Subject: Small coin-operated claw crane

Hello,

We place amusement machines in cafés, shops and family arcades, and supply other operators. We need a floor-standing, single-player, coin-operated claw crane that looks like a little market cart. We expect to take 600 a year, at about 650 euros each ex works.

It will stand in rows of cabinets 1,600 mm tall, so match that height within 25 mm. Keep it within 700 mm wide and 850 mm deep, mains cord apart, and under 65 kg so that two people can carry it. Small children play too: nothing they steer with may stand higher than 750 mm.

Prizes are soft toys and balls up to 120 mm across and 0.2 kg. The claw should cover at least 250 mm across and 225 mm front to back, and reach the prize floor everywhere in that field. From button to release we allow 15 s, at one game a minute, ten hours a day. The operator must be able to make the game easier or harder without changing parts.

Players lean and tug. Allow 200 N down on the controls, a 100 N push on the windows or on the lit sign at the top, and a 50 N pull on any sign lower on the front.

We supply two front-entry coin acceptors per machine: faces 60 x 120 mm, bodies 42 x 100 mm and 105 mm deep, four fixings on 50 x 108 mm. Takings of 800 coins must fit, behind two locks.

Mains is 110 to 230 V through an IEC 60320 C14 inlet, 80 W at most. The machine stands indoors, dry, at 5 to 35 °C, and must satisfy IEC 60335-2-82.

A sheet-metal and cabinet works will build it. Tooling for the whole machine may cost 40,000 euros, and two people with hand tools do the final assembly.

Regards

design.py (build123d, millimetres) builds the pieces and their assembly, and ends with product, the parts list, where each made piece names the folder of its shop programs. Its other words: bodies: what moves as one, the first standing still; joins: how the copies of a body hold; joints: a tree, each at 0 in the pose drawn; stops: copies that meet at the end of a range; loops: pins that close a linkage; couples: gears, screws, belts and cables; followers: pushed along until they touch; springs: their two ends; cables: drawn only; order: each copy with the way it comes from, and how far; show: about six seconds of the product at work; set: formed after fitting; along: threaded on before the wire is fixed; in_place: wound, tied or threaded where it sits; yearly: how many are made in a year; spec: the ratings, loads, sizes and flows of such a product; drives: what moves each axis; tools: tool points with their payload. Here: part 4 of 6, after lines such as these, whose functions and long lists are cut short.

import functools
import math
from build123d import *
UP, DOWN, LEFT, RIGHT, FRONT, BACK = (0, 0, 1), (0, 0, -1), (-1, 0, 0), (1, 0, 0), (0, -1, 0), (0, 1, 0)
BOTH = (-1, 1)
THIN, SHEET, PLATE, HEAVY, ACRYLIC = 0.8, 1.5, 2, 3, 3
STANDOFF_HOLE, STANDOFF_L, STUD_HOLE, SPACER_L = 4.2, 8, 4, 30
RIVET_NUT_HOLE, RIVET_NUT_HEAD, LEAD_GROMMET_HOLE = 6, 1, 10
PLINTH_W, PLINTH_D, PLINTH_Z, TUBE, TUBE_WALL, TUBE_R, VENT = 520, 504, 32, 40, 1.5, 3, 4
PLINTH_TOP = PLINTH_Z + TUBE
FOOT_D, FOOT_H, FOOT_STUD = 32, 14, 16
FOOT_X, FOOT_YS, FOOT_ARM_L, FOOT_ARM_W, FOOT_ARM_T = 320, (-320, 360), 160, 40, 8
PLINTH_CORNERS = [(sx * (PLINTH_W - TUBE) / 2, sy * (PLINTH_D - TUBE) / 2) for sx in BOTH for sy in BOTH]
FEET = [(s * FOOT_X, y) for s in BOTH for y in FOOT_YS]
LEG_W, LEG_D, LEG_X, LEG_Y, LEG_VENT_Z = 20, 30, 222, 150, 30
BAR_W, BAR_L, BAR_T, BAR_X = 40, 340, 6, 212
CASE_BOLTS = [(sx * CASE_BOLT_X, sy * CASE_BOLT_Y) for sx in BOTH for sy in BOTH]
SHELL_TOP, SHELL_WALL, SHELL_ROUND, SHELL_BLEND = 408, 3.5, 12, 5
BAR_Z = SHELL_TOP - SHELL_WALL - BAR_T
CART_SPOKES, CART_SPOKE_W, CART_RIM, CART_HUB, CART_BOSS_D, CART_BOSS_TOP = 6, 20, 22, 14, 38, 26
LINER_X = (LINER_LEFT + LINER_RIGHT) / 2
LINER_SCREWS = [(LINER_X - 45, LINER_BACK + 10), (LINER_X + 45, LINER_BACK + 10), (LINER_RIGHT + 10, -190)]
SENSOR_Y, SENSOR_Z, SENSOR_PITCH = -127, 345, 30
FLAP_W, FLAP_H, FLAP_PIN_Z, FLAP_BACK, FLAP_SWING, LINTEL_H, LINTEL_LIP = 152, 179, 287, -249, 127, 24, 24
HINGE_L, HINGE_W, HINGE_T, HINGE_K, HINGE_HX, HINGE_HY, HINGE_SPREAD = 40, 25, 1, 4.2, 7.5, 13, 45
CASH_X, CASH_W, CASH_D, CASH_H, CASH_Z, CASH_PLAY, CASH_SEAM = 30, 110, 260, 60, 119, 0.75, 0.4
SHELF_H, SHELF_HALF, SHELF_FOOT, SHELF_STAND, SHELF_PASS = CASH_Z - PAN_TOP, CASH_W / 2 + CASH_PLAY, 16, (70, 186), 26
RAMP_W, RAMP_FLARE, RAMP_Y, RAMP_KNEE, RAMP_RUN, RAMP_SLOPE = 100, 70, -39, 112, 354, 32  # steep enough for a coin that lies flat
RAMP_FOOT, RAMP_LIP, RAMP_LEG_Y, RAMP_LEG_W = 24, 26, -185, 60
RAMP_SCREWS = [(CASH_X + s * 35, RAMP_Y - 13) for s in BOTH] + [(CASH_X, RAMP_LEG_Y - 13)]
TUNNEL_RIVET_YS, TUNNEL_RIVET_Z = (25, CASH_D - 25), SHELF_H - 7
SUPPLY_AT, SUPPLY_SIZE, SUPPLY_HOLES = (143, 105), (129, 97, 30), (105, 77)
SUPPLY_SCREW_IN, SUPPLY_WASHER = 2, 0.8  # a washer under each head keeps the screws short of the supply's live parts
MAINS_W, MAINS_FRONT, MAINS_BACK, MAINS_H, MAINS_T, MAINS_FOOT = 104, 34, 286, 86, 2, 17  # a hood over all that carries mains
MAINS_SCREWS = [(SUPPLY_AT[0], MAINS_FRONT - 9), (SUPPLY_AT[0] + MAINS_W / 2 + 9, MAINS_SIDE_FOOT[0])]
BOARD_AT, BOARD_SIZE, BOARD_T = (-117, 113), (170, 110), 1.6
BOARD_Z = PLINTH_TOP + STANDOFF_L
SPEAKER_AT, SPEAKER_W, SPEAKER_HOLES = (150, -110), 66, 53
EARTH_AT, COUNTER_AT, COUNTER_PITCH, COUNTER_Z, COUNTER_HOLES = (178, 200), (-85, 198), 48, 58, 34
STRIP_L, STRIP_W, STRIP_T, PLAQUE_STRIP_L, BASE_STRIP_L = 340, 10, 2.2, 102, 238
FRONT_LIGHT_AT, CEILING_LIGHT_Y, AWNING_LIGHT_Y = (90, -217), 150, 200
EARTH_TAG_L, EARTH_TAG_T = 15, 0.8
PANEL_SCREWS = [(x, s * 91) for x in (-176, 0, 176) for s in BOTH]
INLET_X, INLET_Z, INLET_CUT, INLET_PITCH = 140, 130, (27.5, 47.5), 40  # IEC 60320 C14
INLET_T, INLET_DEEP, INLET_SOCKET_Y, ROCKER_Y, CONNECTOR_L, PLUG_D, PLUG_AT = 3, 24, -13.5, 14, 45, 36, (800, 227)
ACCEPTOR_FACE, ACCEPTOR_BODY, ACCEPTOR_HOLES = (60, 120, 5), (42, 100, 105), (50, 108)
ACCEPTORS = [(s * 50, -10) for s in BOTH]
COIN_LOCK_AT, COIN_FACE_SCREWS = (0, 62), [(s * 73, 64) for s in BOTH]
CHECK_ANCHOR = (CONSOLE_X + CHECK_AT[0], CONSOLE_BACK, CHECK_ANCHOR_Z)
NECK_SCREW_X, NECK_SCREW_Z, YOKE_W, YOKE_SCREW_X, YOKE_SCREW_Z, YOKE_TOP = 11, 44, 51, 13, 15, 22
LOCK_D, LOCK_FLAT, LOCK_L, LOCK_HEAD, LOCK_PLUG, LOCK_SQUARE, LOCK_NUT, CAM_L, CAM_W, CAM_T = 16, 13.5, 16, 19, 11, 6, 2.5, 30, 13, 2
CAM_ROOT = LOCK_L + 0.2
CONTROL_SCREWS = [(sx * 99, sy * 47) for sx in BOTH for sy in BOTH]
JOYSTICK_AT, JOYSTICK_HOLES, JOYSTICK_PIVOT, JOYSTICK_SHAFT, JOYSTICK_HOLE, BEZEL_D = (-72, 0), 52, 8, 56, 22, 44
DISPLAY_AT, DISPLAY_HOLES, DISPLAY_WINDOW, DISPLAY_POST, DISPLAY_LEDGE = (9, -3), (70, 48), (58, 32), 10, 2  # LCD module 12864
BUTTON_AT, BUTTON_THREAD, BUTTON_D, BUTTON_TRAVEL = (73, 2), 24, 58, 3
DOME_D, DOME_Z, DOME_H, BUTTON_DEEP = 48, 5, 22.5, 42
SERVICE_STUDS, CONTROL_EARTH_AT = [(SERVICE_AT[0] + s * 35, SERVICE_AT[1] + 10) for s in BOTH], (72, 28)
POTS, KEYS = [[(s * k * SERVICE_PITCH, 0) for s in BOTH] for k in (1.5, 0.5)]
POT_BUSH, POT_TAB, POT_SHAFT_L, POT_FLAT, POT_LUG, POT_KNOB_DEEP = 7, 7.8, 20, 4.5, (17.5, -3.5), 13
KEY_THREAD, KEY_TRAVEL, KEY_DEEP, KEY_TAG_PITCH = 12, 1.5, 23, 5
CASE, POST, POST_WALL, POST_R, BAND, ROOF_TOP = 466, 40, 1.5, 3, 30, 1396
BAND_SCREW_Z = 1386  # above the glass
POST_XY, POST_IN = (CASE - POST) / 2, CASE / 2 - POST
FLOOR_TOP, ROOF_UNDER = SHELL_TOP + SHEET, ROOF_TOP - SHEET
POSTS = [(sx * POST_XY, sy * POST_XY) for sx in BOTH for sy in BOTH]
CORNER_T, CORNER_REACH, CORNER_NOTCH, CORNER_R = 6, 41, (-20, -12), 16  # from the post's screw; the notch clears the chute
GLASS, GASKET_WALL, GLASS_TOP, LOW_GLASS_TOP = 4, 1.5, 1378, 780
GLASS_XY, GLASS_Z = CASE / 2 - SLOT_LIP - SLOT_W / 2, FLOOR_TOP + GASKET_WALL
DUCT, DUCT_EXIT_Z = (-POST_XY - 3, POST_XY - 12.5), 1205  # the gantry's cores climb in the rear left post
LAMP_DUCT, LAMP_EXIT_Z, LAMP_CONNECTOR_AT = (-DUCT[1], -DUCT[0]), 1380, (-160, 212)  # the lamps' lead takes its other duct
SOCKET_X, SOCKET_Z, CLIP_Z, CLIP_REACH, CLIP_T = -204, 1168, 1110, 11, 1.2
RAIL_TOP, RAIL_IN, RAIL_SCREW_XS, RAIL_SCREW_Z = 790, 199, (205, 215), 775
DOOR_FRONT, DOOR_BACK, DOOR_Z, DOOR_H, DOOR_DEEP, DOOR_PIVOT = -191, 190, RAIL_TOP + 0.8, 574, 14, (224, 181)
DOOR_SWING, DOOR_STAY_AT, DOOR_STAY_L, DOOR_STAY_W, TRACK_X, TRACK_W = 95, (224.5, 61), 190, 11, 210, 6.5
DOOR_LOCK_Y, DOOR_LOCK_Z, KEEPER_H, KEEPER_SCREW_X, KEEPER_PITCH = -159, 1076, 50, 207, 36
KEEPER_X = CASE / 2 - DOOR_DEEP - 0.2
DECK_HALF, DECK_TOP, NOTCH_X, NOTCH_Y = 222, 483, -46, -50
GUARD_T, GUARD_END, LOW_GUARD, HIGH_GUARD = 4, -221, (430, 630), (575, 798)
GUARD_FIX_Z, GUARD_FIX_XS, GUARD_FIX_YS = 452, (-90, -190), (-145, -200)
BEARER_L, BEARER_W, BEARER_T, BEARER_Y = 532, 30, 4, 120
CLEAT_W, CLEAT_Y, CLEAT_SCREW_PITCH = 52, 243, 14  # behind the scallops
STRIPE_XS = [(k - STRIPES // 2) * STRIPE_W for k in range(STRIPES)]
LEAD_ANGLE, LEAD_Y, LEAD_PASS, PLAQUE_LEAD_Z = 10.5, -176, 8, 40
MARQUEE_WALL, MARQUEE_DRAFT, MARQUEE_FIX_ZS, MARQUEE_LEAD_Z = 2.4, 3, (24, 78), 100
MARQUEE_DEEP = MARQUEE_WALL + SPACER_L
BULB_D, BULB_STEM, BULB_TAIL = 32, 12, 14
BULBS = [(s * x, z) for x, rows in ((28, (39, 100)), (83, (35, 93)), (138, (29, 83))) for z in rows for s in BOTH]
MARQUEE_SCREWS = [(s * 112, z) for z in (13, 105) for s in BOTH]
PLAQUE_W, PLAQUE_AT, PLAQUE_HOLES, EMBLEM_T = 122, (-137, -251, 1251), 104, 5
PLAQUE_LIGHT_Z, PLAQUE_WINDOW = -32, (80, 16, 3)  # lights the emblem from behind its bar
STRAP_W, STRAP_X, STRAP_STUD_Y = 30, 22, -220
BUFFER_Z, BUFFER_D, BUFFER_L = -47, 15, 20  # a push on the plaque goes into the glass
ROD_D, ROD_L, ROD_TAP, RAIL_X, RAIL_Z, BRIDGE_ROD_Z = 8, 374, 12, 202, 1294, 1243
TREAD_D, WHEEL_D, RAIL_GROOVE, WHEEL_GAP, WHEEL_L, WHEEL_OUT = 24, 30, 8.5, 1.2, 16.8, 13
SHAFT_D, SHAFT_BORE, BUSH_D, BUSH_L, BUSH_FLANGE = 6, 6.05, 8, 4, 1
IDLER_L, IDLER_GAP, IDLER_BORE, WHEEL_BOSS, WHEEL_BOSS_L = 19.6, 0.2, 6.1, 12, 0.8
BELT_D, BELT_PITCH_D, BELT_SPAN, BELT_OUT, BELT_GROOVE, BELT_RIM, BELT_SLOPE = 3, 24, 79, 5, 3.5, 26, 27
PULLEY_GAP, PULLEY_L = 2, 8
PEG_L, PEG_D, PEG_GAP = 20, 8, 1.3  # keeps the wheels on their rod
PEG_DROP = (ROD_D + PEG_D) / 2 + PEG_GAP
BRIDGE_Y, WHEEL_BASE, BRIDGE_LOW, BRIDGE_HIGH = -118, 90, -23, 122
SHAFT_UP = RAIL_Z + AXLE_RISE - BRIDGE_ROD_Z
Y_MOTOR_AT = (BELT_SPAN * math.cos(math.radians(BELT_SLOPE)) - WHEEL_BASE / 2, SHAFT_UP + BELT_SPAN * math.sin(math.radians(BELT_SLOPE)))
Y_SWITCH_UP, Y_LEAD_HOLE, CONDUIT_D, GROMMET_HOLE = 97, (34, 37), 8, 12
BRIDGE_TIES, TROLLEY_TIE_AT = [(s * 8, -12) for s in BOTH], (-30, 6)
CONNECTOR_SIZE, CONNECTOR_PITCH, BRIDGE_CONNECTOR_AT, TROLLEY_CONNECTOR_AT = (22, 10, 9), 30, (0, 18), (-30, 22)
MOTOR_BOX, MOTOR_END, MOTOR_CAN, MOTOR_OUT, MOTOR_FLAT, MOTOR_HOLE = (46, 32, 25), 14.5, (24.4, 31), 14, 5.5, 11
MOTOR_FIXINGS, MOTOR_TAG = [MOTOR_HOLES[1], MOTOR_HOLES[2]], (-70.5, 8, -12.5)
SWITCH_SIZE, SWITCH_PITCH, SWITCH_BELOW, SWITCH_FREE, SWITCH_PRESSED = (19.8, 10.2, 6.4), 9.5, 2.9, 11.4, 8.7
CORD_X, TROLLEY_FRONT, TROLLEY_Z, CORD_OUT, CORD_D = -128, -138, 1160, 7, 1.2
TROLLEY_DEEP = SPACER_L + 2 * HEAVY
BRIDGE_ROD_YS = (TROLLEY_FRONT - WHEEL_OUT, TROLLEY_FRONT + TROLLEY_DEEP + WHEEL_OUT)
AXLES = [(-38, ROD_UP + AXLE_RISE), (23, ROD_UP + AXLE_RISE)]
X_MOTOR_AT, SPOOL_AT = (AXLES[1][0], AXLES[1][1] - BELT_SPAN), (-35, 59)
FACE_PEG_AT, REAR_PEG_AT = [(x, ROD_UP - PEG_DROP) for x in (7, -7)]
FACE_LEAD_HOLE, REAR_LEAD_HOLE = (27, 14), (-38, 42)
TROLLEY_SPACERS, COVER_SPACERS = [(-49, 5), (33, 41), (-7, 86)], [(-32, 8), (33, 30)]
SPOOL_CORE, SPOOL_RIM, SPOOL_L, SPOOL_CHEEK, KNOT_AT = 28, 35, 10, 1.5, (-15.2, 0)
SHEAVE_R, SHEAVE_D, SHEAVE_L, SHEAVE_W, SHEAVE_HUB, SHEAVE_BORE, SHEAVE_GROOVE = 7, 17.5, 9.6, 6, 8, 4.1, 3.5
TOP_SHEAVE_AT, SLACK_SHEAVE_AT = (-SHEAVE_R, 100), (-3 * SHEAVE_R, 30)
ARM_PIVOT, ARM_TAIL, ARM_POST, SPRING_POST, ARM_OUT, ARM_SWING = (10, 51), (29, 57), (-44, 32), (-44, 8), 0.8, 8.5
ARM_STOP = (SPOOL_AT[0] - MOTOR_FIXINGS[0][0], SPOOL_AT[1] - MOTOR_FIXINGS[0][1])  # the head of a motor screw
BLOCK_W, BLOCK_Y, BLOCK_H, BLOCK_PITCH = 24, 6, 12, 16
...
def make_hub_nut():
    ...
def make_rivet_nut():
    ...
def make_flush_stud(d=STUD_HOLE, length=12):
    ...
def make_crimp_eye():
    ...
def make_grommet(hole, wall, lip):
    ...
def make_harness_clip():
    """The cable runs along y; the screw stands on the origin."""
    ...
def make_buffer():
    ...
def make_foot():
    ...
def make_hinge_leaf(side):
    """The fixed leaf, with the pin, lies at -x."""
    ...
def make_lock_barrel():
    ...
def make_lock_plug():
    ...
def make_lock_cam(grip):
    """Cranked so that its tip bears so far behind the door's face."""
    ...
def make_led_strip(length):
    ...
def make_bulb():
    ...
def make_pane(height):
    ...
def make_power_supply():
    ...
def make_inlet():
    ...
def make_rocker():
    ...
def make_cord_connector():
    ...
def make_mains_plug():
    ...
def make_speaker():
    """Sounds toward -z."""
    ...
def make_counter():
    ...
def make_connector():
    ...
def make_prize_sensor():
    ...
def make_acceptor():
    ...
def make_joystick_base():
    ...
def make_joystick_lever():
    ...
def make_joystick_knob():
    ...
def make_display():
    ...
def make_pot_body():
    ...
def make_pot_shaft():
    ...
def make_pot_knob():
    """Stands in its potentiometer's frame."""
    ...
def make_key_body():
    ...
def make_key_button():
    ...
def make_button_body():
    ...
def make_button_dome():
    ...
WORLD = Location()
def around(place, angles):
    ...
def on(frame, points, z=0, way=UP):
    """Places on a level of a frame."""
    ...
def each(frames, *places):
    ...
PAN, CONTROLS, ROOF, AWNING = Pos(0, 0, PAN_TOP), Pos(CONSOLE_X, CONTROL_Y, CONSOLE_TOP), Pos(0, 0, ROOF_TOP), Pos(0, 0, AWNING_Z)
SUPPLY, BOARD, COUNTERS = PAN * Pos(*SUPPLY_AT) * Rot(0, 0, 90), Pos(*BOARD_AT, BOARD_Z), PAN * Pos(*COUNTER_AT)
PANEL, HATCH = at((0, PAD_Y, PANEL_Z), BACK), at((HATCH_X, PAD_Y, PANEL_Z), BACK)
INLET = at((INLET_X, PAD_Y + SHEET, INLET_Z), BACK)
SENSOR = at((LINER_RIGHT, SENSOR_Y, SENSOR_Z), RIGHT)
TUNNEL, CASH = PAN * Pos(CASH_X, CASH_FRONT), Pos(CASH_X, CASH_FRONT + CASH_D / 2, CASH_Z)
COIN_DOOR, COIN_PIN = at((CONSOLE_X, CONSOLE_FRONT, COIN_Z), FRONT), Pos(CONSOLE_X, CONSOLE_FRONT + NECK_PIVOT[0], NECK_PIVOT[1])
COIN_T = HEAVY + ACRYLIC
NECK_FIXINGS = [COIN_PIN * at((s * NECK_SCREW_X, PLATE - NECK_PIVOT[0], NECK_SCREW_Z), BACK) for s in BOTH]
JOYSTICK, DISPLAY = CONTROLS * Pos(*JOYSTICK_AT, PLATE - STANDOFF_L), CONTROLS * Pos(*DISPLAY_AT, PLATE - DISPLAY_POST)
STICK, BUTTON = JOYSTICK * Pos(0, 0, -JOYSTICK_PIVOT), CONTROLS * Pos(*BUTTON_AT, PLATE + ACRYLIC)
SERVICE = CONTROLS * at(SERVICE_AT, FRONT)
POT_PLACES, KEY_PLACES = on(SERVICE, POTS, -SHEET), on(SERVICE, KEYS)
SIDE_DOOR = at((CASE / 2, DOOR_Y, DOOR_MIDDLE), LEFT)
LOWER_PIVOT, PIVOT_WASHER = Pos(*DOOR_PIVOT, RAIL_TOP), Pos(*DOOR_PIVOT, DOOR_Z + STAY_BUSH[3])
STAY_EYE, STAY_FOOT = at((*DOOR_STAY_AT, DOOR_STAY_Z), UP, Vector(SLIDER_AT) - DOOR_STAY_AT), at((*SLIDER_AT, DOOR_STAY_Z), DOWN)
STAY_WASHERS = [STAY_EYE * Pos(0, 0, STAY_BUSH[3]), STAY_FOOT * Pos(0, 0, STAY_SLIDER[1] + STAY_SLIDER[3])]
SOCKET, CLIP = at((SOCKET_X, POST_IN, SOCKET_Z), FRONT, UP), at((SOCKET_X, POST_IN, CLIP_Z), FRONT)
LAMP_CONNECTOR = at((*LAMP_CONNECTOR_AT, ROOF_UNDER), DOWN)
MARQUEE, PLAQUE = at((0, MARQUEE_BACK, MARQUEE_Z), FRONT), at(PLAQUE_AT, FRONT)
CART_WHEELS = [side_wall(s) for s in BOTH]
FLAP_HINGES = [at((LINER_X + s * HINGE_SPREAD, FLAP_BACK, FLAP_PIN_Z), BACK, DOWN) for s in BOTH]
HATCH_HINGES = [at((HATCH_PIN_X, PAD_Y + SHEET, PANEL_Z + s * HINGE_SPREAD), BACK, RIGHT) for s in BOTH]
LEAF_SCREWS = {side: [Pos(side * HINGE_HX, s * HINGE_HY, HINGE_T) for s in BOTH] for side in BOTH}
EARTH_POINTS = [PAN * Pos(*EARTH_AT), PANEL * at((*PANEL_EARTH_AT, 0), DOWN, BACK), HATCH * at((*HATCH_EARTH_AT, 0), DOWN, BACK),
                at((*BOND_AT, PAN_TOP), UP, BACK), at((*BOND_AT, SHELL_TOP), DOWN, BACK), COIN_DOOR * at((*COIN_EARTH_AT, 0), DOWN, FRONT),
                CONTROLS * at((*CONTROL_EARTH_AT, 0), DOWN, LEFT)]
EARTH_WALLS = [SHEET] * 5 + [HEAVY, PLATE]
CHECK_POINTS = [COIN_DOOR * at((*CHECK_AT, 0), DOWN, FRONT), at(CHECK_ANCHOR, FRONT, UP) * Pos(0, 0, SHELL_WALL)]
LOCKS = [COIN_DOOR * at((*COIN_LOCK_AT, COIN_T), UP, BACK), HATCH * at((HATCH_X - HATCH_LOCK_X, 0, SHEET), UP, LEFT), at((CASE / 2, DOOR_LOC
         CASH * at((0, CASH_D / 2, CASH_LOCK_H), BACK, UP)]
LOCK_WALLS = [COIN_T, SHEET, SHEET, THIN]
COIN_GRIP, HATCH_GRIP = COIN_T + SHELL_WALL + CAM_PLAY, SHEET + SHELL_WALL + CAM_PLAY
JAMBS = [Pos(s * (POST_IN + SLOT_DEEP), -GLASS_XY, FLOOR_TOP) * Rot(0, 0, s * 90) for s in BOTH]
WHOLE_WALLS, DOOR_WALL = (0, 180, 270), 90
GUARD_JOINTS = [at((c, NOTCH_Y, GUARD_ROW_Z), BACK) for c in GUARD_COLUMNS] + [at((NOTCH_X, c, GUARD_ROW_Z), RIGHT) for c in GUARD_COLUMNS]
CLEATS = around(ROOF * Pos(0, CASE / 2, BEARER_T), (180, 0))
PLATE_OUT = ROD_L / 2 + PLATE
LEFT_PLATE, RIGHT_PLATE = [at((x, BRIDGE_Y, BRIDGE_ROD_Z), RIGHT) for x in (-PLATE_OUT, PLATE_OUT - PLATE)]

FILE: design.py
TROLLEY, CLAW = at((CORD_X, TROLLEY_FRONT, TROLLEY_Z), FRONT), Pos(CORD_X, TROLLEY_FRONT - CORD_OUT, CLAW_Z)


def bridge_faces(points):
    """Places that look outward from the left and the right bridge plate."""
    return on(LEFT_PLATE, points, 0, DOWN) + on(RIGHT_PLATE, points, PLATE)


def trolley_faces(points):
    """Places that look outward from the trolley's face plate and rear plate."""
    return on(TROLLEY, points) + on(TROLLEY, points, -TROLLEY_DEEP, DOWN)


REAR_INSIDE = HEAVY - TROLLEY_DEEP
MOTORS = [LEFT_PLATE * at((*Y_MOTOR_AT, PLATE), DOWN), TROLLEY * at((*X_MOTOR_AT, REAR_INSIDE), DOWN), TROLLEY * at((*SPOOL_AT, -HEAVY), UP, LEFT)]
MOTOR_FACES = [motor * Pos(0, 0, wall) for motor, wall in zip(MOTORS, (PLATE, HEAVY, HEAVY))]
PULLEYS = each(MOTOR_FACES, Pos(0, 0, PULLEY_GAP))
BEARINGS = bridge_faces([(-WHEEL_BASE / 2, SHAFT_UP)]) + trolley_faces(AXLES)
WHEELS = each(BEARINGS, Pos(0, 0, WHEEL_GAP))
IDLERS = bridge_faces([(WHEEL_BASE / 2, SHAFT_UP)])
PEGS = bridge_faces([(0, RAIL_Z - BRIDGE_ROD_Z - PEG_DROP)]) + on(TROLLEY, [FACE_PEG_AT]) + on(TROLLEY, [REAR_PEG_AT], -TROLLEY_DEEP, DOWN)
SWITCHES = [*[LEFT_PLATE * at((*p, 0), DOWN, way) for p, way in zip(Y_SWITCHES_AT, (FRONT, BACK))],
            *[TROLLEY * at((*p, REAR_INSIDE), UP, way) for p, way in zip(X_SWITCHES_AT, (BACK, FRONT))],
            TROLLEY * at((*TOP_SWITCH_AT, 0), UP, LEFT), TROLLEY * at((*SLACK_SWITCH_AT, SWITCH_SIZE[2]), DOWN)]
CONNECTORS = on(LEFT_PLATE, [BRIDGE_CONNECTOR_AT], 0, DOWN) + on(TROLLEY, [TROLLEY_CONNECTOR_AT], -TROLLEY_DEEP, DOWN)
SWITCH_PAIR = [(x, 0) for x, _ in switch_holes((0, 0))]
CONNECTOR_SCREWS = [Pos(s * CONNECTOR_PITCH / 2, 0, 3) for s in BOTH]
ARM_TOP, SHEAVE_PIN_L, ARM_PIN_L, SPRING_OUT, POST_TOP = ARM_OUT + HEAVY, 10, 5, 8.2, 12
SHEAVE_PLAY = (SHEAVE_PIN_L - SHEAVE_L) / 2
STOP = TROLLEY * at((0, -STOP_TRAVEL, CORD_OUT), BACK)
ARMS = [CLAW * Rot(0, 0, angle) for angle in FINGER_ANGLES]
ROOTS, LUGS = each(ARMS, at((ROOT_R, 0, SPIDER_Z), FRONT)), each(ARMS, at((LUG_R, 0, COLLAR_Z), FRONT, LINK_RUN))
KNEES = each(ROOTS, Pos(*KNEE))

PLACES = {
    "Plinth long tube": around(Pos(0, (TUBE - PLINTH_D) / 2, PLINTH_Z + TUBE / 2), (0, 180)),
    "Plinth short tube": around(Pos(0, (TUBE - PLINTH_W) / 2, PLINTH_Z + TUBE / 2), (90, 270)),
    "Foot arm": [at((*foot, PLINTH_Z - FOOT_ARM_T), UP, Vector(corner) - foot) for foot, corner in zip(FEET, PLINTH_CORNERS)],
    "Foot boss": on(WORLD, FEET, FOOT_H),
    "Foot": on(WORLD, FEET, FOOT_H, DOWN),
    "Floor pan": [Pos(0, 0, PLINTH_TOP)],
    "Leg": on(PAN, grid((0, 0), 2 * LEG_X, 2 * LEG_Y)),
    "Top bar": around(Pos(BAR_X, 0, BAR_Z), (180, 0)),
    "Power supply": [SUPPLY],
    "Supply washer": on(PAN, SUPPLY_SCREWS, -SHEET, DOWN),
    "Supply screw": on(PAN, SUPPLY_SCREWS, -SHEET - SUPPLY_WASHER, DOWN),
    "Board standoff": on(PAN, BOARD_SCREWS, -SHEET),
    "Main board": [BOARD],
    "Board screw": on(WORLD, BOARD_SCREWS, BOARD_Z + BOARD_T),
    "Speaker": on(PAN, [SPEAKER_AT]),
    "Speaker screw": on(PAN, SPEAKER_SCREWS, SHEET),
    "Counter bracket": [COUNTERS],
    "Bracket screw": on(PAN, BRACKET_SCREWS, -SHEET, DOWN),
    "Counter": [COUNTERS * at((s * COUNTER_PITCH / 2, 0, COUNTER_Z), FRONT) for s in BOTH],
    "Counter screw": [COUNTERS * at((s * COUNTER_PITCH / 2 + k * COUNTER_HOLES / 2, SHEET, COUNTER_Z), BACK) for s in BOTH for k in BOTH],
    "Earth stud": [point * Pos(0, 0, -wall) for point, wall in zip(EARTH_POINTS, EARTH_WALLS)],
    "Earth tag": EARTH_POINTS,
    "Earth nut": each(EARTH_POINTS, Pos(0, 0, EARTH_TAG_T)),
    "Base light": [PAN * Pos(s * LEG_X, 0) * Rot(0, 0, 90) for s in BOTH] + on(PAN, [FRONT_LIGHT_AT]),
    "Base shell": [WORLD],
    "Cart wheel": CART_WHEELS,
    "Hub screw": each(CART_WHEELS, Pos(0, 0, CART_BOSS_TOP + 1.6)),
    "Hub washer": each(CART_WHEELS, Pos(0, 0, CART_BOSS_TOP)),
    "Hub nut": CART_WHEELS,
    "Prize liner": [PAN],
    "Liner side": [PAN],
    "Liner screw": on(PAN, LINER_SCREWS, THIN),
    "Lintel": [Pos(LINER_X, FLAP_BACK, FLAP_PIN_Z)],
    "Prize flap": [at((LINER_X, FLAP_BACK, FLAP_PIN_Z), FRONT)],
    "Fixed leaf": FLAP_HINGES + HATCH_HINGES,
    "Moving leaf": FLAP_HINGES + HATCH_HINGES,
    "Fixed leaf screw": each(FLAP_HINGES, *LEAF_SCREWS[-1]),
    "Fixed leaf nut": each(each(FLAP_HINGES, *LEAF_SCREWS[-1]), at((0, 0, -HINGE_T - SHEET), DOWN)),
    "Hatch rivet": each(HATCH_HINGES, *LEAF_SCREWS[-1]) + each(HATCH_HINGES, *LEAF_SCREWS[1]),
    "Flap screw": each(each(FLAP_HINGES, *LEAF_SCREWS[1]), at((0, 0, -HINGE_T - ACRYLIC), DOWN)),
    "Flap nut": each(FLAP_HINGES, *LEAF_SCREWS[1]),
    "Prize sensor": [SENSOR],
    "Sensor screw": on(SENSOR, [(s * SENSOR_PITCH / 2, 0) for s in BOTH], -THIN, DOWN),
    "Coin ramp": on(PAN, [(CASH_X, RAMP_Y)]),
    "Ramp leg": on(PAN, [(CASH_X, RAMP_LEG_Y)]),
    "Ramp screw": on(PAN, RAMP_SCREWS, -SHEET, DOWN),
    "Cash box": [CASH],
    "Cash shelf": [TUNNEL],
    "Cash cover": [TUNNEL],
    "Cash cover rivet": [TUNNEL * at((s * (SHELF_HALF + THIN), y, TUNNEL_RIVET_Z), (s, 0, 0)) for s in BOTH for y in TUNNEL_RIVET_YS],
    "Shelf screw": on(PAN, CASH_SCREWS, -SHEET, DOWN),
    "Mains cover": on(PAN, [(SUPPLY_AT[0], 0)]),
    "Mains cover screw": on(PAN, MAINS_SCREWS, MAINS_T),
    "Rear panel": [PANEL],
    "Panel screw": on(PANEL, PANEL_SCREWS, SHEET),
    "Panel nut": PANEL_NUTS,
    "Rear hatch": [HATCH],
    "Mains inlet": [INLET],
    "Mains rocker": [INLET],
    "Inlet screw": on(INLET, [(s * INLET_PITCH / 2, 0) for s in BOTH], INLET_T),
    "Inlet nut": on(INLET, [(s * INLET_PITCH / 2, 0) for s in BOTH], -SHEET, DOWN),
    "Cord connector": on(INLET, [(0, INLET_SOCKET_Y)], INLET_T),
    "Mains plug": [at((*PLUG_AT, PLUG_D / 2), RIGHT)],
    "Lock barrel": LOCKS[:3],
    "Lock plug": LOCKS[:3],
    "Cash lock barrel": LOCKS[3:],
    "Cash lock plug": LOCKS[3:],
    "Lock nut": [lock * at((0, 0, -wall), DOWN) for lock, wall in zip(LOCKS, LOCK_WALLS)],
    "Coin lock cam": LOCKS[:1],
    "Hatch lock cam": LOCKS[1:2],
    "Door lock cam": LOCKS[2:3],
    "Cash lock cam": LOCKS[3:],
    "Cam screw": each(LOCKS, at((0, 0, -CAM_ROOT - CAM_T), DOWN)),
    "Coin door": [COIN_DOOR],
    "Coin face": [COIN_DOOR * Pos(0, 0, HEAVY)],
    "Coin face screw": on(COIN_DOOR, COIN_FACE_SCREWS, COIN_T),
    "Coin acceptor": on(COIN_DOOR, ACCEPTORS, COIN_T),
    "Acceptor screw": on(COIN_DOOR, ACCEPTOR_SCREWS, COIN_T + ACCEPTOR_FACE[2]),
    "Acceptor nut": on(COIN_DOOR, ACCEPTOR_SCREWS, 0, DOWN),
    "Door neck": [COIN_PIN],
    "Neck stud": each(NECK_FIXINGS, Pos(0, 0, -PLATE - HEAVY)),
    "Neck nut": NECK_FIXINGS,
    "Door yoke": [COIN_PIN],
    "Yoke screw": [at(p, FRONT) for p in YOKE_SCREWS],
    "Check stud": [CHECK_POINTS[0] * Pos(0, 0, -HEAVY)],
    "Check screw": [at(CHECK_ANCHOR, BACK)],
    "Check rope eye": CHECK_POINTS,
    "Check nut": each(CHECK_POINTS, Pos(0, 0, EARTH_TAG_T)),
    "Neck pin": [COIN_PIN * at((YOKE_W / 2, 0, 0), RIGHT)],
    "Neck pin nut": [COIN_PIN * at((-YOKE_W / 2, 0, 0), LEFT)],
    "Control plate": [CONTROLS],
    "Control face": [CONTROLS * Pos(0, 0, PLATE)],
    "Control screw": on(CONTROLS, CONTROL_SCREWS, PLATE + ACRYLIC),
    "Control nut": CONTROL_NUTS,
    "Joystick standoff": on(CONTROLS, JOYSTICK_STANDOFFS, PLATE, DOWN),
    "Display standoff": on(CONTROLS, DISPLAY_STANDOFFS, PLATE, DOWN),
    "Display window": on(CONTROLS, [DISPLAY_AT], PLATE),
    "Joystick base": [JOYSTICK],
    "Joystick lever": [STICK],
    "Joystick knob": [STICK * Pos(0, 0, JOYSTICK_SHAFT)],
    "Joystick bezel": on(CONTROLS, [JOYSTICK_AT], PLATE + ACRYLIC),
    "Joystick screw": on(JOYSTICK, grid((0, 0), JOYSTICK_HOLES), -PLATE, DOWN),
    "Display": [DISPLAY],
    "Display screw": on(DISPLAY, grid((0, 0), *DISPLAY_HOLES), -1.6, DOWN),
    "Button body": [BUTTON],
    "Button dome": [BUTTON * Pos(0, 0, DOME_Z)],
    "Button nut": on(CONTROLS, [BUTTON_AT], 0, DOWN),
    "Service bracket": [CONTROLS],
    "Service stud": on(CONTROLS, SERVICE_STUDS, PLATE, DOWN),
    "Service nut": on(CONTROLS, SERVICE_STUDS, -SHEET, DOWN),
    "Potentiometer": POT_PLACES,
    "Potentiometer shaft": POT_PLACES,
    "Potentiometer nut": on(SERVICE, POTS),
    "Service knob": POT_PLACES,
    "Service key body": KEY_PLACES,
    "Service key button": KEY_PLACES,
    "Service key nut": on(SERVICE, KEYS, -SHEET, DOWN),
    "Floor tray": [Pos(0, 0, SHELL_TOP)],
    "Corner plate": [Pos(x, y, SHELL_TOP - CORNER_T / 2) * Rot(180 * (y < 0), 180 * (x < 0), 0) for x, y in POSTS],
    "Case sleeve": on(WORLD, CASE_BOLTS, SHELL_TOP - SHELL_WALL),
    "Case bolt": on(WORLD, CASE_BOLTS, FLOOR_TOP),

    **{f"{corner} post": around(Pos(POST_XY, POST_XY, FLOOR_TOP), [90 * k]) for k, corner in enumerate(("Rear right", "Rear left", "Front left", "Front right"))},
    "Lower post screw": on(WORLD, POSTS, SHELL_TOP - CORNER_T, DOWN),
    "Upper post screw": on(ROOF, POSTS),
    "Tall gasket": each(around(WORLD, WHOLE_WALLS), *JAMBS),
    "Short gasket": each(around(WORLD, [DOOR_WALL]), *JAMBS),
    "Sill gasket": around(at((-GASKET_LENGTHS["sill"] / 2, -GLASS_XY, FLOOR_TOP), RIGHT), (*WHOLE_WALLS, DOOR_WALL)),
    "Glass pane": around(Pos(0, -GLASS_XY, GLASS_Z), WHOLE_WALLS[::2]),
    "Mirror": around(Pos(0, -GLASS_XY, GLASS_Z), WHOLE_WALLS[1:2]),
    "Low pane": around(Pos(0, -GLASS_XY, GLASS_Z), [DOOR_WALL]),
    "Deck": [Pos(0, 0, DECK_TOP)],
    "Lower guard": [Pos(0, 0, LOW_GUARD[0])],
    "Upper guard": [Pos(0, 0, HIGH_GUARD[0])],
    "Guard screw": [at((x, NOTCH_Y - GUARD_T, GUARD_FIX_Z), FRONT) for x in GUARD_FIX_XS] + [at((NOTCH_X - GUARD_T, y, GUARD_FIX_Z), LEFT) for y in GUARD_FIX_YS],
    "Guard bolt": each(GUARD_JOINTS, at((0, 0, -2 * GUARD_T), DOWN)),
    "Guard nut": GUARD_JOINTS,
    "Middle rail": [Pos(0, 0, RAIL_TOP)],
    "Rail screw": [at((x, s * (POST_IN - SHEET), RAIL_SCREW_Z), (0, -s, 0)) for s in BOTH for x in RAIL_SCREW_XS],
    "Lower pivot stud": on(WORLD, [DOOR_PIVOT], RAIL_TOP - SHEET),
    "Lower pivot bush": [LOWER_PIVOT],
    "Lower pivot nut": [PIVOT_WASHER * Pos(0, 0, 0.8)],
    "Upper pivot pin": on(WORLD, [DOOR_PIVOT], ROOF_UNDER),
    "Upper pivot screw": on(ROOF, [DOOR_PIVOT]),
    "Pivot washer": [PIVOT_WASHER],
    "Side door": [SIDE_DOOR],
    "Door pane": [SIDE_DOOR * Pos(0, 0, SHEET)],
    "Pane retainer": on(SIDE_DOOR, RETAINERS, SHEET + ACRYLIC),
    "Pane stud": on(SIDE_DOOR, PANE_STUDS),
    "Pane nut": on(SIDE_DOOR, PANE_STUDS, 2 * SHEET + ACRYLIC),
    "Door stay": [STAY_EYE],
    "Door stay bush": on(WORLD, [DOOR_STAY_AT], DOOR_Z + SHEET),
    "Door stay slider": [STAY_FOOT],
    "Door stay stud": [Pos(*DOOR_STAY_AT, DOOR_Z), STAY_FOOT * Pos(0, 0, -PLATE)],
    "Door stay washer": STAY_WASHERS,
    "Door stay nut": each(STAY_WASHERS, Pos(0, 0, 0.8)),
    "Door keeper": [Pos(KEEPER_X, -POST_IN, DOOR_LOCK_Z)],
    "Keeper screw": [at((KEEPER_SCREW_X, SHEET - POST_IN, DOOR_LOCK_Z + s * KEEPER_PITCH / 2), BACK) for s in BOTH],
    "Roof tray": [ROOF],
    "Post socket": [SOCKET],
    "Lamp connector": [LAMP_CONNECTOR],
    "Socket screw": each([SOCKET, LAMP_CONNECTOR], *CONNECTOR_SCREWS),
    "Harness clip": [CLIP],
    "Clip screw": [CLIP * Pos(0, 0, 2 * CLIP_T)],
    "Duct grommet": on(WORLD, [DUCT, LAMP_DUCT], FLOOR_TOP),
    "Lead grommet": [at((DUCT[0], POST_IN, DUCT_EXIT_Z), FRONT), at((-POST_IN, LAMP_DUCT[1], LAMP_EXIT_Z), RIGHT),
                     *on(ROOF, ROOF_LEAD_HOLES), *on(PLAQUE, [(0, PLAQUE_LEAD_Z)], 0, DOWN)],
    "Ceiling light": on(ROOF, [(0, s * CEILING_LIGHT_Y) for s in BOTH], -SHEET, DOWN),
    "Awning light": on(ROOF, [(0, s * AWNING_LIGHT_Y) for s in BOTH]),
    "Awning bearer": on(ROOF, [(0, s * BEARER_Y) for s in BOTH]),
    "Awning cleat": CLEATS,
    "Cleat screw": each(CLEATS, *[at((s * CLEAT_SCREW_PITCH / 2, PLATE, BAND_SCREW_Z - ROOF_TOP - BEARER_T), BACK) for s in BOTH]),
    "Awning screw": on(ROOF, CLEAT_NUTS, BEARER_T - PLATE, DOWN),
    "Awning gable": around(AWNING * Pos(STRIPE_XS[-1], 0), (180, 0)),
    "White stripe": on(AWNING, [(x, 0) for x in STRIPE_XS[1::4]]),
    "Red stripe": on(AWNING, [(x, 0) for x in STRIPE_XS[2:5:2]]),
    "Middle stripe": [AWNING],
    "Rivet nut": on(AWNING, STRIPE_SCREWS + CLEAT_NUTS, 0, DOWN) + each([AWNING], *STAY_SEATS),
    "Stripe screw": on(ROOF, STRIPE_SCREWS, 0, DOWN),
    "Marquee stay": [AWNING],
    "Stay screw": [AWNING * seat * Pos(0, 0, RIVET_NUT_HEAD + HEAVY) for seat in STAY_SEATS],
    "Stay bolt": on(MARQUEE, STAY_BOLTS, MARQUEE_WALL),
    "Stay nut": on(MARQUEE, STAY_BOLTS, -HEAVY, DOWN),
    "Marquee box": [MARQUEE],
    "Marquee face": [MARQUEE * Pos(0, 0, MARQUEE_DEEP)],
    "Marquee bulb": on(MARQUEE, BULBS, MARQUEE_DEEP + ACRYLIC),
    "Bulb nut": on(MARQUEE, BULBS, MARQUEE_DEEP, DOWN),
    "Sign spacer": on(MARQUEE, MARQUEE_SCREWS, MARQUEE_WALL) + on(PLAQUE, PLAQUE_SCREWS, THIN),
    "Sign back screw": on(MARQUEE, MARQUEE_SCREWS, 0, DOWN) + on(PLAQUE, PLAQUE_SCREWS, 0, DOWN),
    "Sign face screw": on(MARQUEE, MARQUEE_SCREWS, MARQUEE_DEEP + ACRYLIC) + on(PLAQUE, PLAQUE_SCREWS, PLAQUE_DEEP + ACRYLIC),
    "Plaque box": [PLAQUE],
    "Plaque light": [PLAQUE * Pos(0, PLAQUE_LIGHT_Z, THIN)],
    "Plaque face": [PLAQUE * Pos(0, 0, PLAQUE_DEEP)],
    "Plaque emblem": [PLAQUE * Pos(0, 0, PLAQUE_DEEP + ACRYLIC)],
    "Plaque strap": on(Pos(PLAQUE_AT), [(s * STRAP_X, 0) for s in BOTH]),
    "Strap stud": on(ROOF, STRAP_STUDS, HEAVY, DOWN),
    "Strap nut": on(ROOF, STRAP_STUDS, -SHEET, DOWN),
    "Plaque buffer": on(PLAQUE, [(0, BUFFER_Z)], 0, DOWN),
    "Buffer nut": on(PLAQUE, [(0, BUFFER_Z)], THIN),
    "Rail hanger": each(around(WORLD, (180, 0)), *[Pos(s * RAIL_X, ROD_L / 2, RAIL_Z) for s in BOTH]),
    "Hanger stud": on(ROOF, HANGER_STUDS, 0, DOWN),
    "Hanger nut": on(ROOF, HANGER_STUDS, -SHEET - PLATE, DOWN),
    "Fixed rod": [at((s * RAIL_X, 0, RAIL_Z), BACK) for s in BOTH],
    "Fixed rod screw": [at((sx * RAIL_X, sy * PLATE_OUT, RAIL_Z), (0, sy, 0)) for sy in BOTH for sx in BOTH],
    "Bridge plate": [LEFT_PLATE, RIGHT_PLATE],
    "Bridge rod": [at((0, y, BRIDGE_ROD_Z), RIGHT) for y in BRIDGE_ROD_YS],
    "Bridge rod screw": bridge_faces([(y - BRIDGE_Y, 0) for y in BRIDGE_ROD_YS]),
    "Cross shaft": [at((0, BRIDGE_Y - WHEEL_BASE / 2, BRIDGE_ROD_Z + SHAFT_UP), RIGHT)],
    "Bush": BEARINGS,
    "Drive wheel": WHEELS,
    "Wheel set screw": each(WHEELS, at((SHAFT_D / 2 + 6, 0, WHEEL_BELT_Z), RIGHT)),
    "Tyre": each(BEARINGS, Pos(0, 0, WHEEL_OUT)),
    "Idler wheel": each(IDLERS, Pos(0, 0, IDLER_GAP)),
    "Idler screw": IDLERS,
    "Idler nut": each(IDLERS, at((0, 0, -PLATE), DOWN)),
    "Keeper peg": PEGS,
    "Peg screw": each(PEGS, Pos(0, 0, PEG_L)),
    "Peg nut": each(PEGS[:2], at((0, 0, -PLATE), DOWN)),
    "Motor": MOTORS,
    "Motor shaft": MOTORS,
    "Motor screw": [place for face in MOTOR_FACES for place in on(face, MOTOR_FIXINGS[::-1])][:-1],
    "Arm stop screw": on(TROLLEY, [ARM_STOP]),
    "Motor pulley": PULLEYS[:2],
    "Pulley set screw": each(PULLEYS[:2], at((MOTOR_FLAT - SHAFT_D / 2 + 6, 0, PULLEY_BELT_Z), RIGHT)),
    "Belt": [LEFT_PLATE * Pos(-WHEEL_BASE / 2, SHAFT_UP, -BELT_OUT) * Rot(0, 0, BELT_SLOPE), TROLLEY * Pos(*X_MOTOR_AT, -TROLLEY_DEEP - BELT_OUT) * Rot(0, 0, 90)],
    "Limit switch": SWITCHES,
    "Switch lever": SWITCHES,
    "Switch screw": [place for s in SWITCHES[:5] for place in on(s, SWITCH_PAIR, SWITCH_SIZE[2])] + on(SWITCHES[5], SWITCH_PAIR, 0, DOWN),
    "Bridge tie": on(LEFT_PLATE, BRIDGE_TIES, 0, DOWN),
    "Trolley tie": on(TROLLEY, [TROLLEY_TIE_AT], -TROLLEY_DEEP, DOWN),
    "Bridge grommet": on(LEFT_PLATE, [Y_LEAD_HOLE], PLATE),
    "Trolley grommet": on(TROLLEY, [REAR_LEAD_HOLE], -TROLLEY_DEEP, DOWN) + on(TROLLEY, [FACE_LEAD_HOLE]),
    "Harness connector": CONNECTORS,
    "Connector screw": each(CONNECTORS, *CONNECTOR_SCREWS),
    "Trolley face plate": [TROLLEY],
    "Trolley rear plate": [TROLLEY * Pos(0, 0, REAR_INSIDE)],
    "Trolley spacer": on(TROLLEY, TROLLEY_SPACERS, -HEAVY, DOWN),
    "Trolley screw": trolley_faces(TROLLEY_SPACERS),
    "Trolley axle": on(TROLLEY, AXLES, -TROLLEY_DEEP / 2),
    "Trolley cover": [TROLLEY * Pos(0, 0, SPACER_L + THIN)],
    "Cover spacer": on(TROLLEY, COVER_SPACERS),
    "Cover screw": on(TROLLEY, COVER_SPACERS, -HEAVY, DOWN) + on(TROLLEY, COVER_SPACERS, SPACER_L + THIN),
    "Spool": PULLEYS[2:],
    "Spool set screw": each(PULLEYS[2:], at((MOTOR_FLAT - SHAFT_D / 2 + 10, 0, SPOOL_L / 2), RIGHT)),
    "Cord sheave": on(TROLLEY, [TOP_SHEAVE_AT], SHEAVE_PLAY) + on(TROLLEY, [SLACK_SHEAVE_AT], ARM_TOP + SHEAVE_PIN_L - SHEAVE_PLAY, DOWN),
    "Sheave screw": on(TROLLEY, [TOP_SHEAVE_AT]) + on(TROLLEY, [SLACK_SHEAVE_AT], ARM_TOP),
    "Slack arm": [TROLLEY * Pos(0, 0, ARM_OUT)],
    "Arm screw": on(TROLLEY, [ARM_PIVOT]),
    "Arm washer": on(TROLLEY, [ARM_PIVOT]) + on(TROLLEY, [ARM_PIVOT], ARM_TOP),
    "Long spring post": on(TROLLEY, [SPRING_POST], POST_TOP),
    "Short spring post": on(TROLLEY, [ARM_POST], POST_TOP),
    "Post nut": on(TROLLEY, [SPRING_POST]) + on(TROLLEY, [ARM_POST], ARM_TOP),
    "Slack spring": [TROLLEY * at((SPRING_POST[0], SPRING_POST[1] + 1, SPRING_OUT), BACK)],
    "Guide block": [TROLLEY * Pos(0, BLOCK_Y + BLOCK_H / 2)],
    "Block screw": on(TROLLEY, BLOCK_SCREWS, 2 * CORD_OUT),
    "Stop tube": [STOP],
    "Stop disc": [STOP],
    "Stop spring": [STOP],
    "Claw cap": [CLAW],
    "Cap screw": [CLAW * at((s * CLAW_D / 2, 0, CAP_SCREW_Z), (s, 0, 0)) for s in BOTH],
    "Claw grommet": [CLAW * Pos(0, -LEAD_HOLE_R, HOUSING_TOP - CAP_SPIGOT - BOBBIN_CHEEK)],
    "Claw housing": [CLAW * Pos(0, 0, HOUSING_TOP)],
    "Stem bush": [CLAW * Pos(0, 0, HOUSING_TOP - HOUSING_L)],
    "Bobbin": [CLAW * Pos(0, 0, PLUNGER_Z)],
    "Coil": [CLAW * Pos(0, 0, PLUNGER_Z + BOBBIN_CHEEK)],
    "Plunger": [CLAW * Pos(0, 0, PLUNGER_Z)],
    "Plunger shim": [CLAW * Pos(0, 0, PLUNGER_Z + PLUNGER_L)],
    "Claw spring": [CLAW * Pos(0, 0, PLUNGER_Z - STEM_L)],
    "Claw collar": [ARMS[0] * Pos(0, 0, COLLAR_Z)],
    "Collar set screw": [ARMS[0] * at((-CLAW_D / 2 - 4, 0, COLLAR_Z), LEFT)],
    "Spider": [ARMS[0] * Pos(0, 0, SPIDER_Z)],
    "Spider screw": on(CLAW, [(0, 0)], SPIDER_Z - SPIDER_H / 2, DOWN),
    "Finger": ROOTS,
    "Pivot bush": each(ROOTS + KNEES + LUGS, Pos(0, 0, -FORK_W / 2)),
    "Link": each(LUGS, Pos(0, 0, LINK_GRIP / 2 - SHEET), Pos(0, 0, -LINK_GRIP / 2)),
    "Root rivet": each(ROOTS, Pos(0, 0, SPIDER_ARM / 2)),
    "Link rivet": each(LUGS, Pos(0, 0, LINK_GRIP / 2), Pos(LINK_RUN.length, 0, LINK_GRIP / 2)),
}


def placed(name, shape):
    return [place * shape for place in PLACES[name]]


if __name__ == "__main__":
    assembly = Compound(children=[
        *placed("Plinth long tube", make_plinth_long_tube()),  # Plinth long tube
        *placed("Plinth short tube", make_plinth_short_tube()),  # Plinth short tube
        *placed("Foot arm", make_foot_arm()),  # Foot arm
        *placed("Foot boss", make_foot_boss()),  # Foot boss
        *placed("Foot", make_foot()),  # Foot
        *placed("Floor pan", make_floor_pan()),  # Floor pan
        *placed("Leg", make_leg()),  # Leg
        *placed("Top bar", make_top_bar()),  # Top bar
        *placed("Power supply", make_power_supply()),  # Power supply
        *placed("Supply washer", sleeve(9, 3.2, SUPPLY_WASHER)),  # Supply washer
        *placed("Supply screw", make_button_screw(3, 4)),  # Supply screw
        *placed("Board standoff", sleeve(STANDOFF_HOLE, 3, STANDOFF_L)),  # Board standoff
        *placed("Main board", make_main_board()),  # Main board
        *placed("Board screw", make_button_screw(3, 6)),  # Board screw
        *placed("Speaker", make_speaker()),  # Speaker
        *placed("Speaker screw", make_pan_screw(2.9, 6.5)),  # Speaker screw
        *placed("Counter bracket", make_counter_bracket()),  # Counter bracket
        *placed("Bracket screw", make_pan_screw(2.9, 6.5)),  # Bracket screw
        *placed("Counter", make_counter()),  # Counter
        *placed("Counter screw", make_button_screw(3, 5)),  # Counter screw
        *placed("Earth stud", make_flush_stud()),  # Earth stud
        *placed("Earth tag", make_crimp_eye()),  # Earth tag
        *placed("Earth nut", make_nut(4, *NUT[4])),  # Earth nut
        *placed("Base light", make_led_strip(BASE_STRIP_L)),  # Base light
        *placed("Base shell", make_base_shell()),  # Base shell
        *placed("Cart wheel", make_cart_wheel()),  # Cart wheel
        *placed("Hub screw", make_button_screw(8, 45)),  # Hub screw
        *placed("Hub washer", sleeve(16, 8.4, 1.6)),  # Hub washer
        *placed("Hub nut", make_hub_nut()),  # Hub nut
        *placed("Prize liner", make_prize_liner()),  # Prize liner
        *placed("Liner side", make_liner_side()),  # Liner side
        *placed("Liner screw", make_pan_screw(2.9, 6.5)),  # Liner screw
        *placed("Lintel", make_lintel()),  # Lintel
        *placed("Prize flap", make_prize_flap()),  # Prize flap
        *placed("Fixed leaf", make_hinge_leaf(-1)),  # Fixed leaf
        *placed("Moving leaf", make_hinge_leaf(1)),  # Moving leaf
        *placed("Fixed leaf screw", make_button_screw(3, 6)),  # Fixed leaf screw
        *placed("Fixed leaf nut", make_nut(3, *NUT[3])),  # Fixed leaf nut
        *placed("Hatch rivet", make_blind_rivet(HINGE_T + SHEET)),  # Hatch rivet
        *placed("Flap screw", make_button_screw(3, 8)),  # Flap screw
        *placed("Flap nut", make_nut(3, *NUT[3])),  # Flap nut
        *placed("Prize sensor", make_prize_sensor()),  # Prize sensor
        *placed("Sensor screw", make_button_screw(3, 5)),  # Sensor screw
        *placed("Coin ramp", make_coin_ramp()),  # Coin ramp
        *placed("Ramp leg", make_ramp_leg()),  # Ramp leg
        *placed("Ramp screw", make_pan_screw(2.9, 6.5)),  # Ramp screw
        *placed("Cash box", make_cash_box()),  # Cash box
        *placed("Cash shelf", make_cash_shelf()),  # Cash shelf
        *placed("Cash cover", make_cash_cover()),  # Cash cover
        *placed("Cash cover rivet", make_blind_rivet(2 * THIN)),  # Cash cover rivet
        *placed("Shelf screw", make_pan_screw(2.9, 6.5)),  # Shelf screw
        *placed("Mains cover", make_mains_cover()),  # Mains cover
        *placed("Mains cover screw", make_pan_screw(2.9, 6.5)),  # Mains cover screw
        *placed("Rear panel", make_rear_panel()),  # Rear panel
        *placed("Panel screw", make_security_screw(4, 16)),  # Panel screw
        *placed("Panel nut", make_sunk_rivet_nut()),  # Panel nut
        *placed("Rear hatch", make_rear_hatch()),  # Rear hatch
        *placed("Mains inlet", make_inlet()),  # Mains inlet
        *placed("Mains rocker", make_rocker()),  # Mains rocker
        *placed("Inlet screw", make_sunk_screw(8)),  # Inlet screw
        *placed("Inlet nut", make_nut(3, *NUT[3])),  # Inlet nut
        *placed("Cord connector", make_cord_connector()),  # Cord connector
        *placed("Mains plug", make_mains_plug()),  # Mains plug
        *placed("Lock barrel", make_lock_barrel()),  # Lock barrel
        *placed("Lock plug", make_lock_plug()),  # Lock plug
        *placed("Cash lock barrel", make_lock_barrel()),  # Cash lock barrel
        *placed("Cash lock plug", make_lock_plug()),  # Cash lock plug
        *placed("Lock nut", make_nut(LOCK_D, 19, LOCK_NUT)),  # Lock nut
        *placed("Coin lock cam", make_lock_cam(COIN_GRIP)),  # Coin lock cam
        *placed("Hatch lock cam", make_lock_cam(HATCH_GRIP)),  # Hatch lock cam
        *placed("Door lock cam", make_lock_cam(CAM_ROOT)),  # Door lock cam
        *placed("Cash lock cam", make_lock_cam(CAM_ROOT)),  # Cash lock cam
        *placed("Cam screw", make_button_screw(4, 6)),  # Cam screw
        *placed("Coin door", make_coin_door()),  # Coin door
        *placed("Coin face", make_coin_face()),  # Coin face
        *placed("Coin face screw", make_button_screw(3, 6)),  # Coin face screw
        *placed("Coin acceptor", make_acceptor()),  # Coin acceptor
        *placed("Acceptor screw", make_square_neck_bolt(16)),  # Acceptor screw
        *placed("Acceptor nut", make_nut(3, *NUT[3], 1.6)),  # Acceptor nut
        *placed("Door neck", make_door_neck()),  # Door neck
        *placed("Neck stud", make_flush_stud()),  # Neck stud
        *placed("Neck nut", make_nut(4, *NUT[4])),  # Neck nut
        *placed("Door yoke", make_door_yoke()),  # Door yoke
        *placed("Yoke screw", make_sunk_screw(6)),  # Yoke screw
        *placed("Check stud", make_flush_stud()),  # Check stud
        *placed("Check screw", make_button_screw(4, 10)),  # Check screw
        *placed("Check rope eye", make_crimp_eye()),  # Check rope eye
        *placed("Check nut", make_nut(4, *NUT[4])),  # Check nut
        *placed("Neck pin", make_cap_screw(4, 60)),  # Neck pin
        *placed("Neck pin nut", make_nut(4, *NUT[4], 1.8)),  # Neck pin nut
        *placed("Control plate", make_control_plate()),  # Control plate
        *placed("Control face", make_control_face()),  # Control face
        *placed("Control screw", make_security_screw(4, 20)),  # Control screw
        *placed("Control nut", make_sunk_rivet_nut()),  # Control nut
        *placed("Joystick standoff", sleeve(STANDOFF_HOLE, 3, STANDOFF_L)),  # Joystick standoff
        *placed("Display standoff", sleeve(STANDOFF_HOLE, 2.5, DISPLAY_POST)),  # Display standoff
        *placed("Display window", make_display_window()),  # Display window
        *placed("Joystick base", make_joystick_base()),  # Joystick base
        *placed("Joystick lever", make_joystick_lever()),  # Joystick lever
        *placed("Joystick knob", make_joystick_knob()),  # Joystick knob
        *placed("Joystick bezel", make_joystick_bezel()),  # Joystick bezel
        *placed("Joystick screw", make_button_screw(3, 6)),  # Joystick screw
        *placed("Display", make_display()),  # Display
        *placed("Display screw", make_pan_screw(2.5, 6)),  # Display screw
        *placed("Button body", make_button_body()),  # Button body
        *placed("Button dome", make_button_dome()),  # Button dome
        *placed("Button nut", make_nut(BUTTON_THREAD, 29, 6)),  # Button nut
        *placed("Service bracket", make_service_bracket()),  # Service bracket
        *placed("Service stud", make_flush_stud()),  # Service stud
        *placed("Service nut", make_nut(4, *NUT[4], 1.8)),  # Service nut
        *placed("Potentiometer", make_pot_body()),  # Potentiometer
        *placed("Potentiometer shaft", make_pot_shaft()),  # Potentiometer shaft
        *placed("Potentiometer nut", make_nut(POT_BUSH, 10, 2)),  # Potentiometer nut
        *placed("Service knob", make_pot_knob()),  # Service knob
        *placed("Service key body", make_key_body()),  # Service key body
        *placed("Service key button", make_key_button()),  # Service key button
        *placed("Service key nut", make_nut(KEY_THREAD, 14, 3)),  # Service key nut
        *placed("Floor tray", make_floor_tray()),  # Floor tray
        *placed("Corner plate", make_corner_plate()),  # Corner plate
        *placed("Case sleeve", sleeve(8, 6.4, SHELL_WALL)),  # Case sleeve
        *placed("Case bolt", make_button_screw(6, 12)),  # Case bolt
        *placed("Rear right post", make_rear_right_post()),  # Rear right post
        *placed("Rear left post", make_rear_left_post()),  # Rear left post
        *placed("Front left post", make_front_left_post()),  # Front left post
        *placed("Front right post", make_front_right_post()),  # Front right post
        *placed("Lower post screw", make_button_screw(8, 20)),  # Lower post screw
        *placed("Upper post screw", make_button_screw(8, 16)),  # Upper post screw
        *placed("Tall gasket", make_tall_gasket()),  # Tall gasket
        *placed("Short gasket", make_short_gasket()),  # Short gasket
        *placed("Sill gasket", make_sill_gasket()),  # Sill gasket
        *placed("Glass pane", make_pane(GLASS_TOP - GLASS_Z)),  # Glass pane
        *placed("Mirror", make_pane(GLASS_TOP - GLASS_Z)),  # Mirror
        *placed("Low pane", make_pane(LOW_GLASS_TOP - GLASS_Z)),  # Low pane
        *placed("Deck", make_deck()),  # Deck
        *placed("Lower guard", make_lower_guard()),  # Lower guard
        *placed("Upper guard", make_upper_guard()),  # Upper guard
        *placed("Guard screw", make_pan_screw(2.9, 9.5)),  # Guard screw
        *placed("Guard bolt", make_button_screw(4, 12)),  # Guard bolt
        *placed("Guard nut", make_nut(4, *NUT[4])),  # Guard nut
        *placed("Middle rail", make_middle_rail()),  # Middle rail
        *placed("Rail screw", make_pan_screw(2.9, 6.5)),  # Rail screw
        *placed("Lower pivot stud", make_flush_stud(length=15)),  # Lower pivot stud
        *placed("Lower pivot bush", make_door_stay_bush()),  # Lower pivot bush
        *placed("Lower pivot nut", make_nut(4, *NUT[4], 1.8)),  # Lower pivot nut
        *placed("Upper pivot pin", make_upper_pivot_pin()),  # Upper pivot pin
        *placed("Upper pivot screw", make_button_screw(4, 10)),  # Upper pivot screw
        *placed("Pivot washer", sleeve(9, 4.3, 0.8)),  # Pivot washer
        *placed("Side door", make_side_door()),  # Side door
        *placed("Door pane", make_door_pane()),  # Door pane
        *placed("Pane retainer", make_pane_retainer()),  # Pane retainer
        *placed("Pane stud", make_flush_stud(3)),  # Pane stud
        *placed("Pane nut", make_nut(3, *NUT[3], 1.6)),  # Pane nut
        *placed("Door stay", make_door_stay()),  # Door stay
        *placed("Door stay bush", make_door_stay_bush()),  # Door stay bush
        *placed("Door stay slider", make_door_stay_slider()),  # Door stay slider
        *placed("Door stay stud", make_flush_stud(length=15)),  # Door stay stud
        *placed("Door stay washer", sleeve(9, 4.3, 0.8)),  # Door stay washer
        *placed("Door stay nut", make_nut(4, *NUT[4], 1.8)),  # Door stay nut
        *placed("Door keeper", make_door_keeper()),  # Door keeper
        *placed("Keeper screw", make_pan_screw(2.9, 6.5)),  # Keeper screw
        *placed("Roof tray", make_roof_tray()),  # Roof tray
        *placed("Post socket", make_connector()),  # Post socket
        *placed("Lamp connector", make_connector()),  # Lamp connector
        *placed("Socket screw", make_pan_screw(2.2, 6.5)),  # Socket screw
        *placed("Harness clip", make_harness_clip()),  # Harness clip
        *placed("Clip screw", make_pan_screw(2.9, 6.5)),  # Clip screw
        *placed("Duct grommet", make_grommet(LEAD_GROMMET_HOLE, SHEET + CORNER_T, 0.8)),  # Duct grommet
        *placed("Lead grommet", make_grommet(LEAD_GROMMET_HOLE, SHEET, 0.8)),  # Lead grommet
        *placed("Ceiling light", make_led_strip(STRIP_L)),  # Ceiling light
        *placed("Awning light", make_led_strip(STRIP_L)),  # Awning light
        *placed("Awning bearer", make_awning_bearer()),  # Awning bearer
        *placed("Awning cleat", make_awning_cleat()),  # Awning cleat
        *placed("Cleat screw", make_pan_screw(2.9, 6.5)),  # Cleat screw
        *placed("Awning screw", make_button_screw(4, 16)),  # Awning screw
        *placed("Awning gable", make_awning_gable()),  # Awning gable
        *placed("White stripe", make_awning_stripe()),  # White stripe
        *placed("Red stripe", make_awning_stripe()),  # Red stripe
        *placed("Middle stripe", make_awning_middle()),  # Middle stripe
        *placed("Rivet nut", make_rivet_nut()),  # Rivet nut
        *placed("Stripe screw", make_button_screw(4, 16)),  # Stripe screw
        *placed("Marquee stay", make_marquee_stay()),  # Marquee stay
        *placed("Stay screw", make_button_screw(4, 16)),  # Stay screw
        *placed("Stay bolt", make_button_screw(4, 10)),  # Stay bolt
        *placed("Stay nut", make_nut(4, *NUT[4])),  # Stay nut
        *placed("Marquee box", make_marquee_box()),  # Marquee box
        *placed("Marquee face", make_marquee_face()),  # Marquee face
        *placed("Marquee bulb", make_bulb()),  # Marquee bulb
        *placed("Bulb nut", make_nut(BULB_STEM, 15, 5)),  # Bulb nut

        *placed("Sign spacer", make_nut(3, 5.5, SPACER_L)),  # Sign spacer
        *placed("Sign back screw", make_button_screw(3, 6)),  # Sign back screw
        *placed("Sign face screw", make_button_screw(3, 8)),  # Sign face screw
        *placed("Plaque box", make_plaque_box()),  # Plaque box
        *placed("Plaque light", make_led_strip(PLAQUE_STRIP_L)),  # Plaque light
        *placed("Plaque face", make_plaque_face()),  # Plaque face
        *placed("Plaque emblem", make_plaque_emblem()),  # Plaque emblem
        *placed("Plaque strap", make_plaque_strap()),  # Plaque strap
        *placed("Strap stud", make_flush_stud()),  # Strap stud
        *placed("Strap nut", make_nut(4, *NUT[4])),  # Strap nut
        *placed("Plaque buffer", make_buffer()),  # Plaque buffer
        *placed("Buffer nut", make_nut(4, *NUT[4])),  # Buffer nut
        *placed("Rail hanger", make_rail_hanger()),  # Rail hanger
        *placed("Hanger stud", make_flush_stud()),  # Hanger stud
        *placed("Hanger nut", make_nut(4, *NUT[4], 1.8)),  # Hanger nut
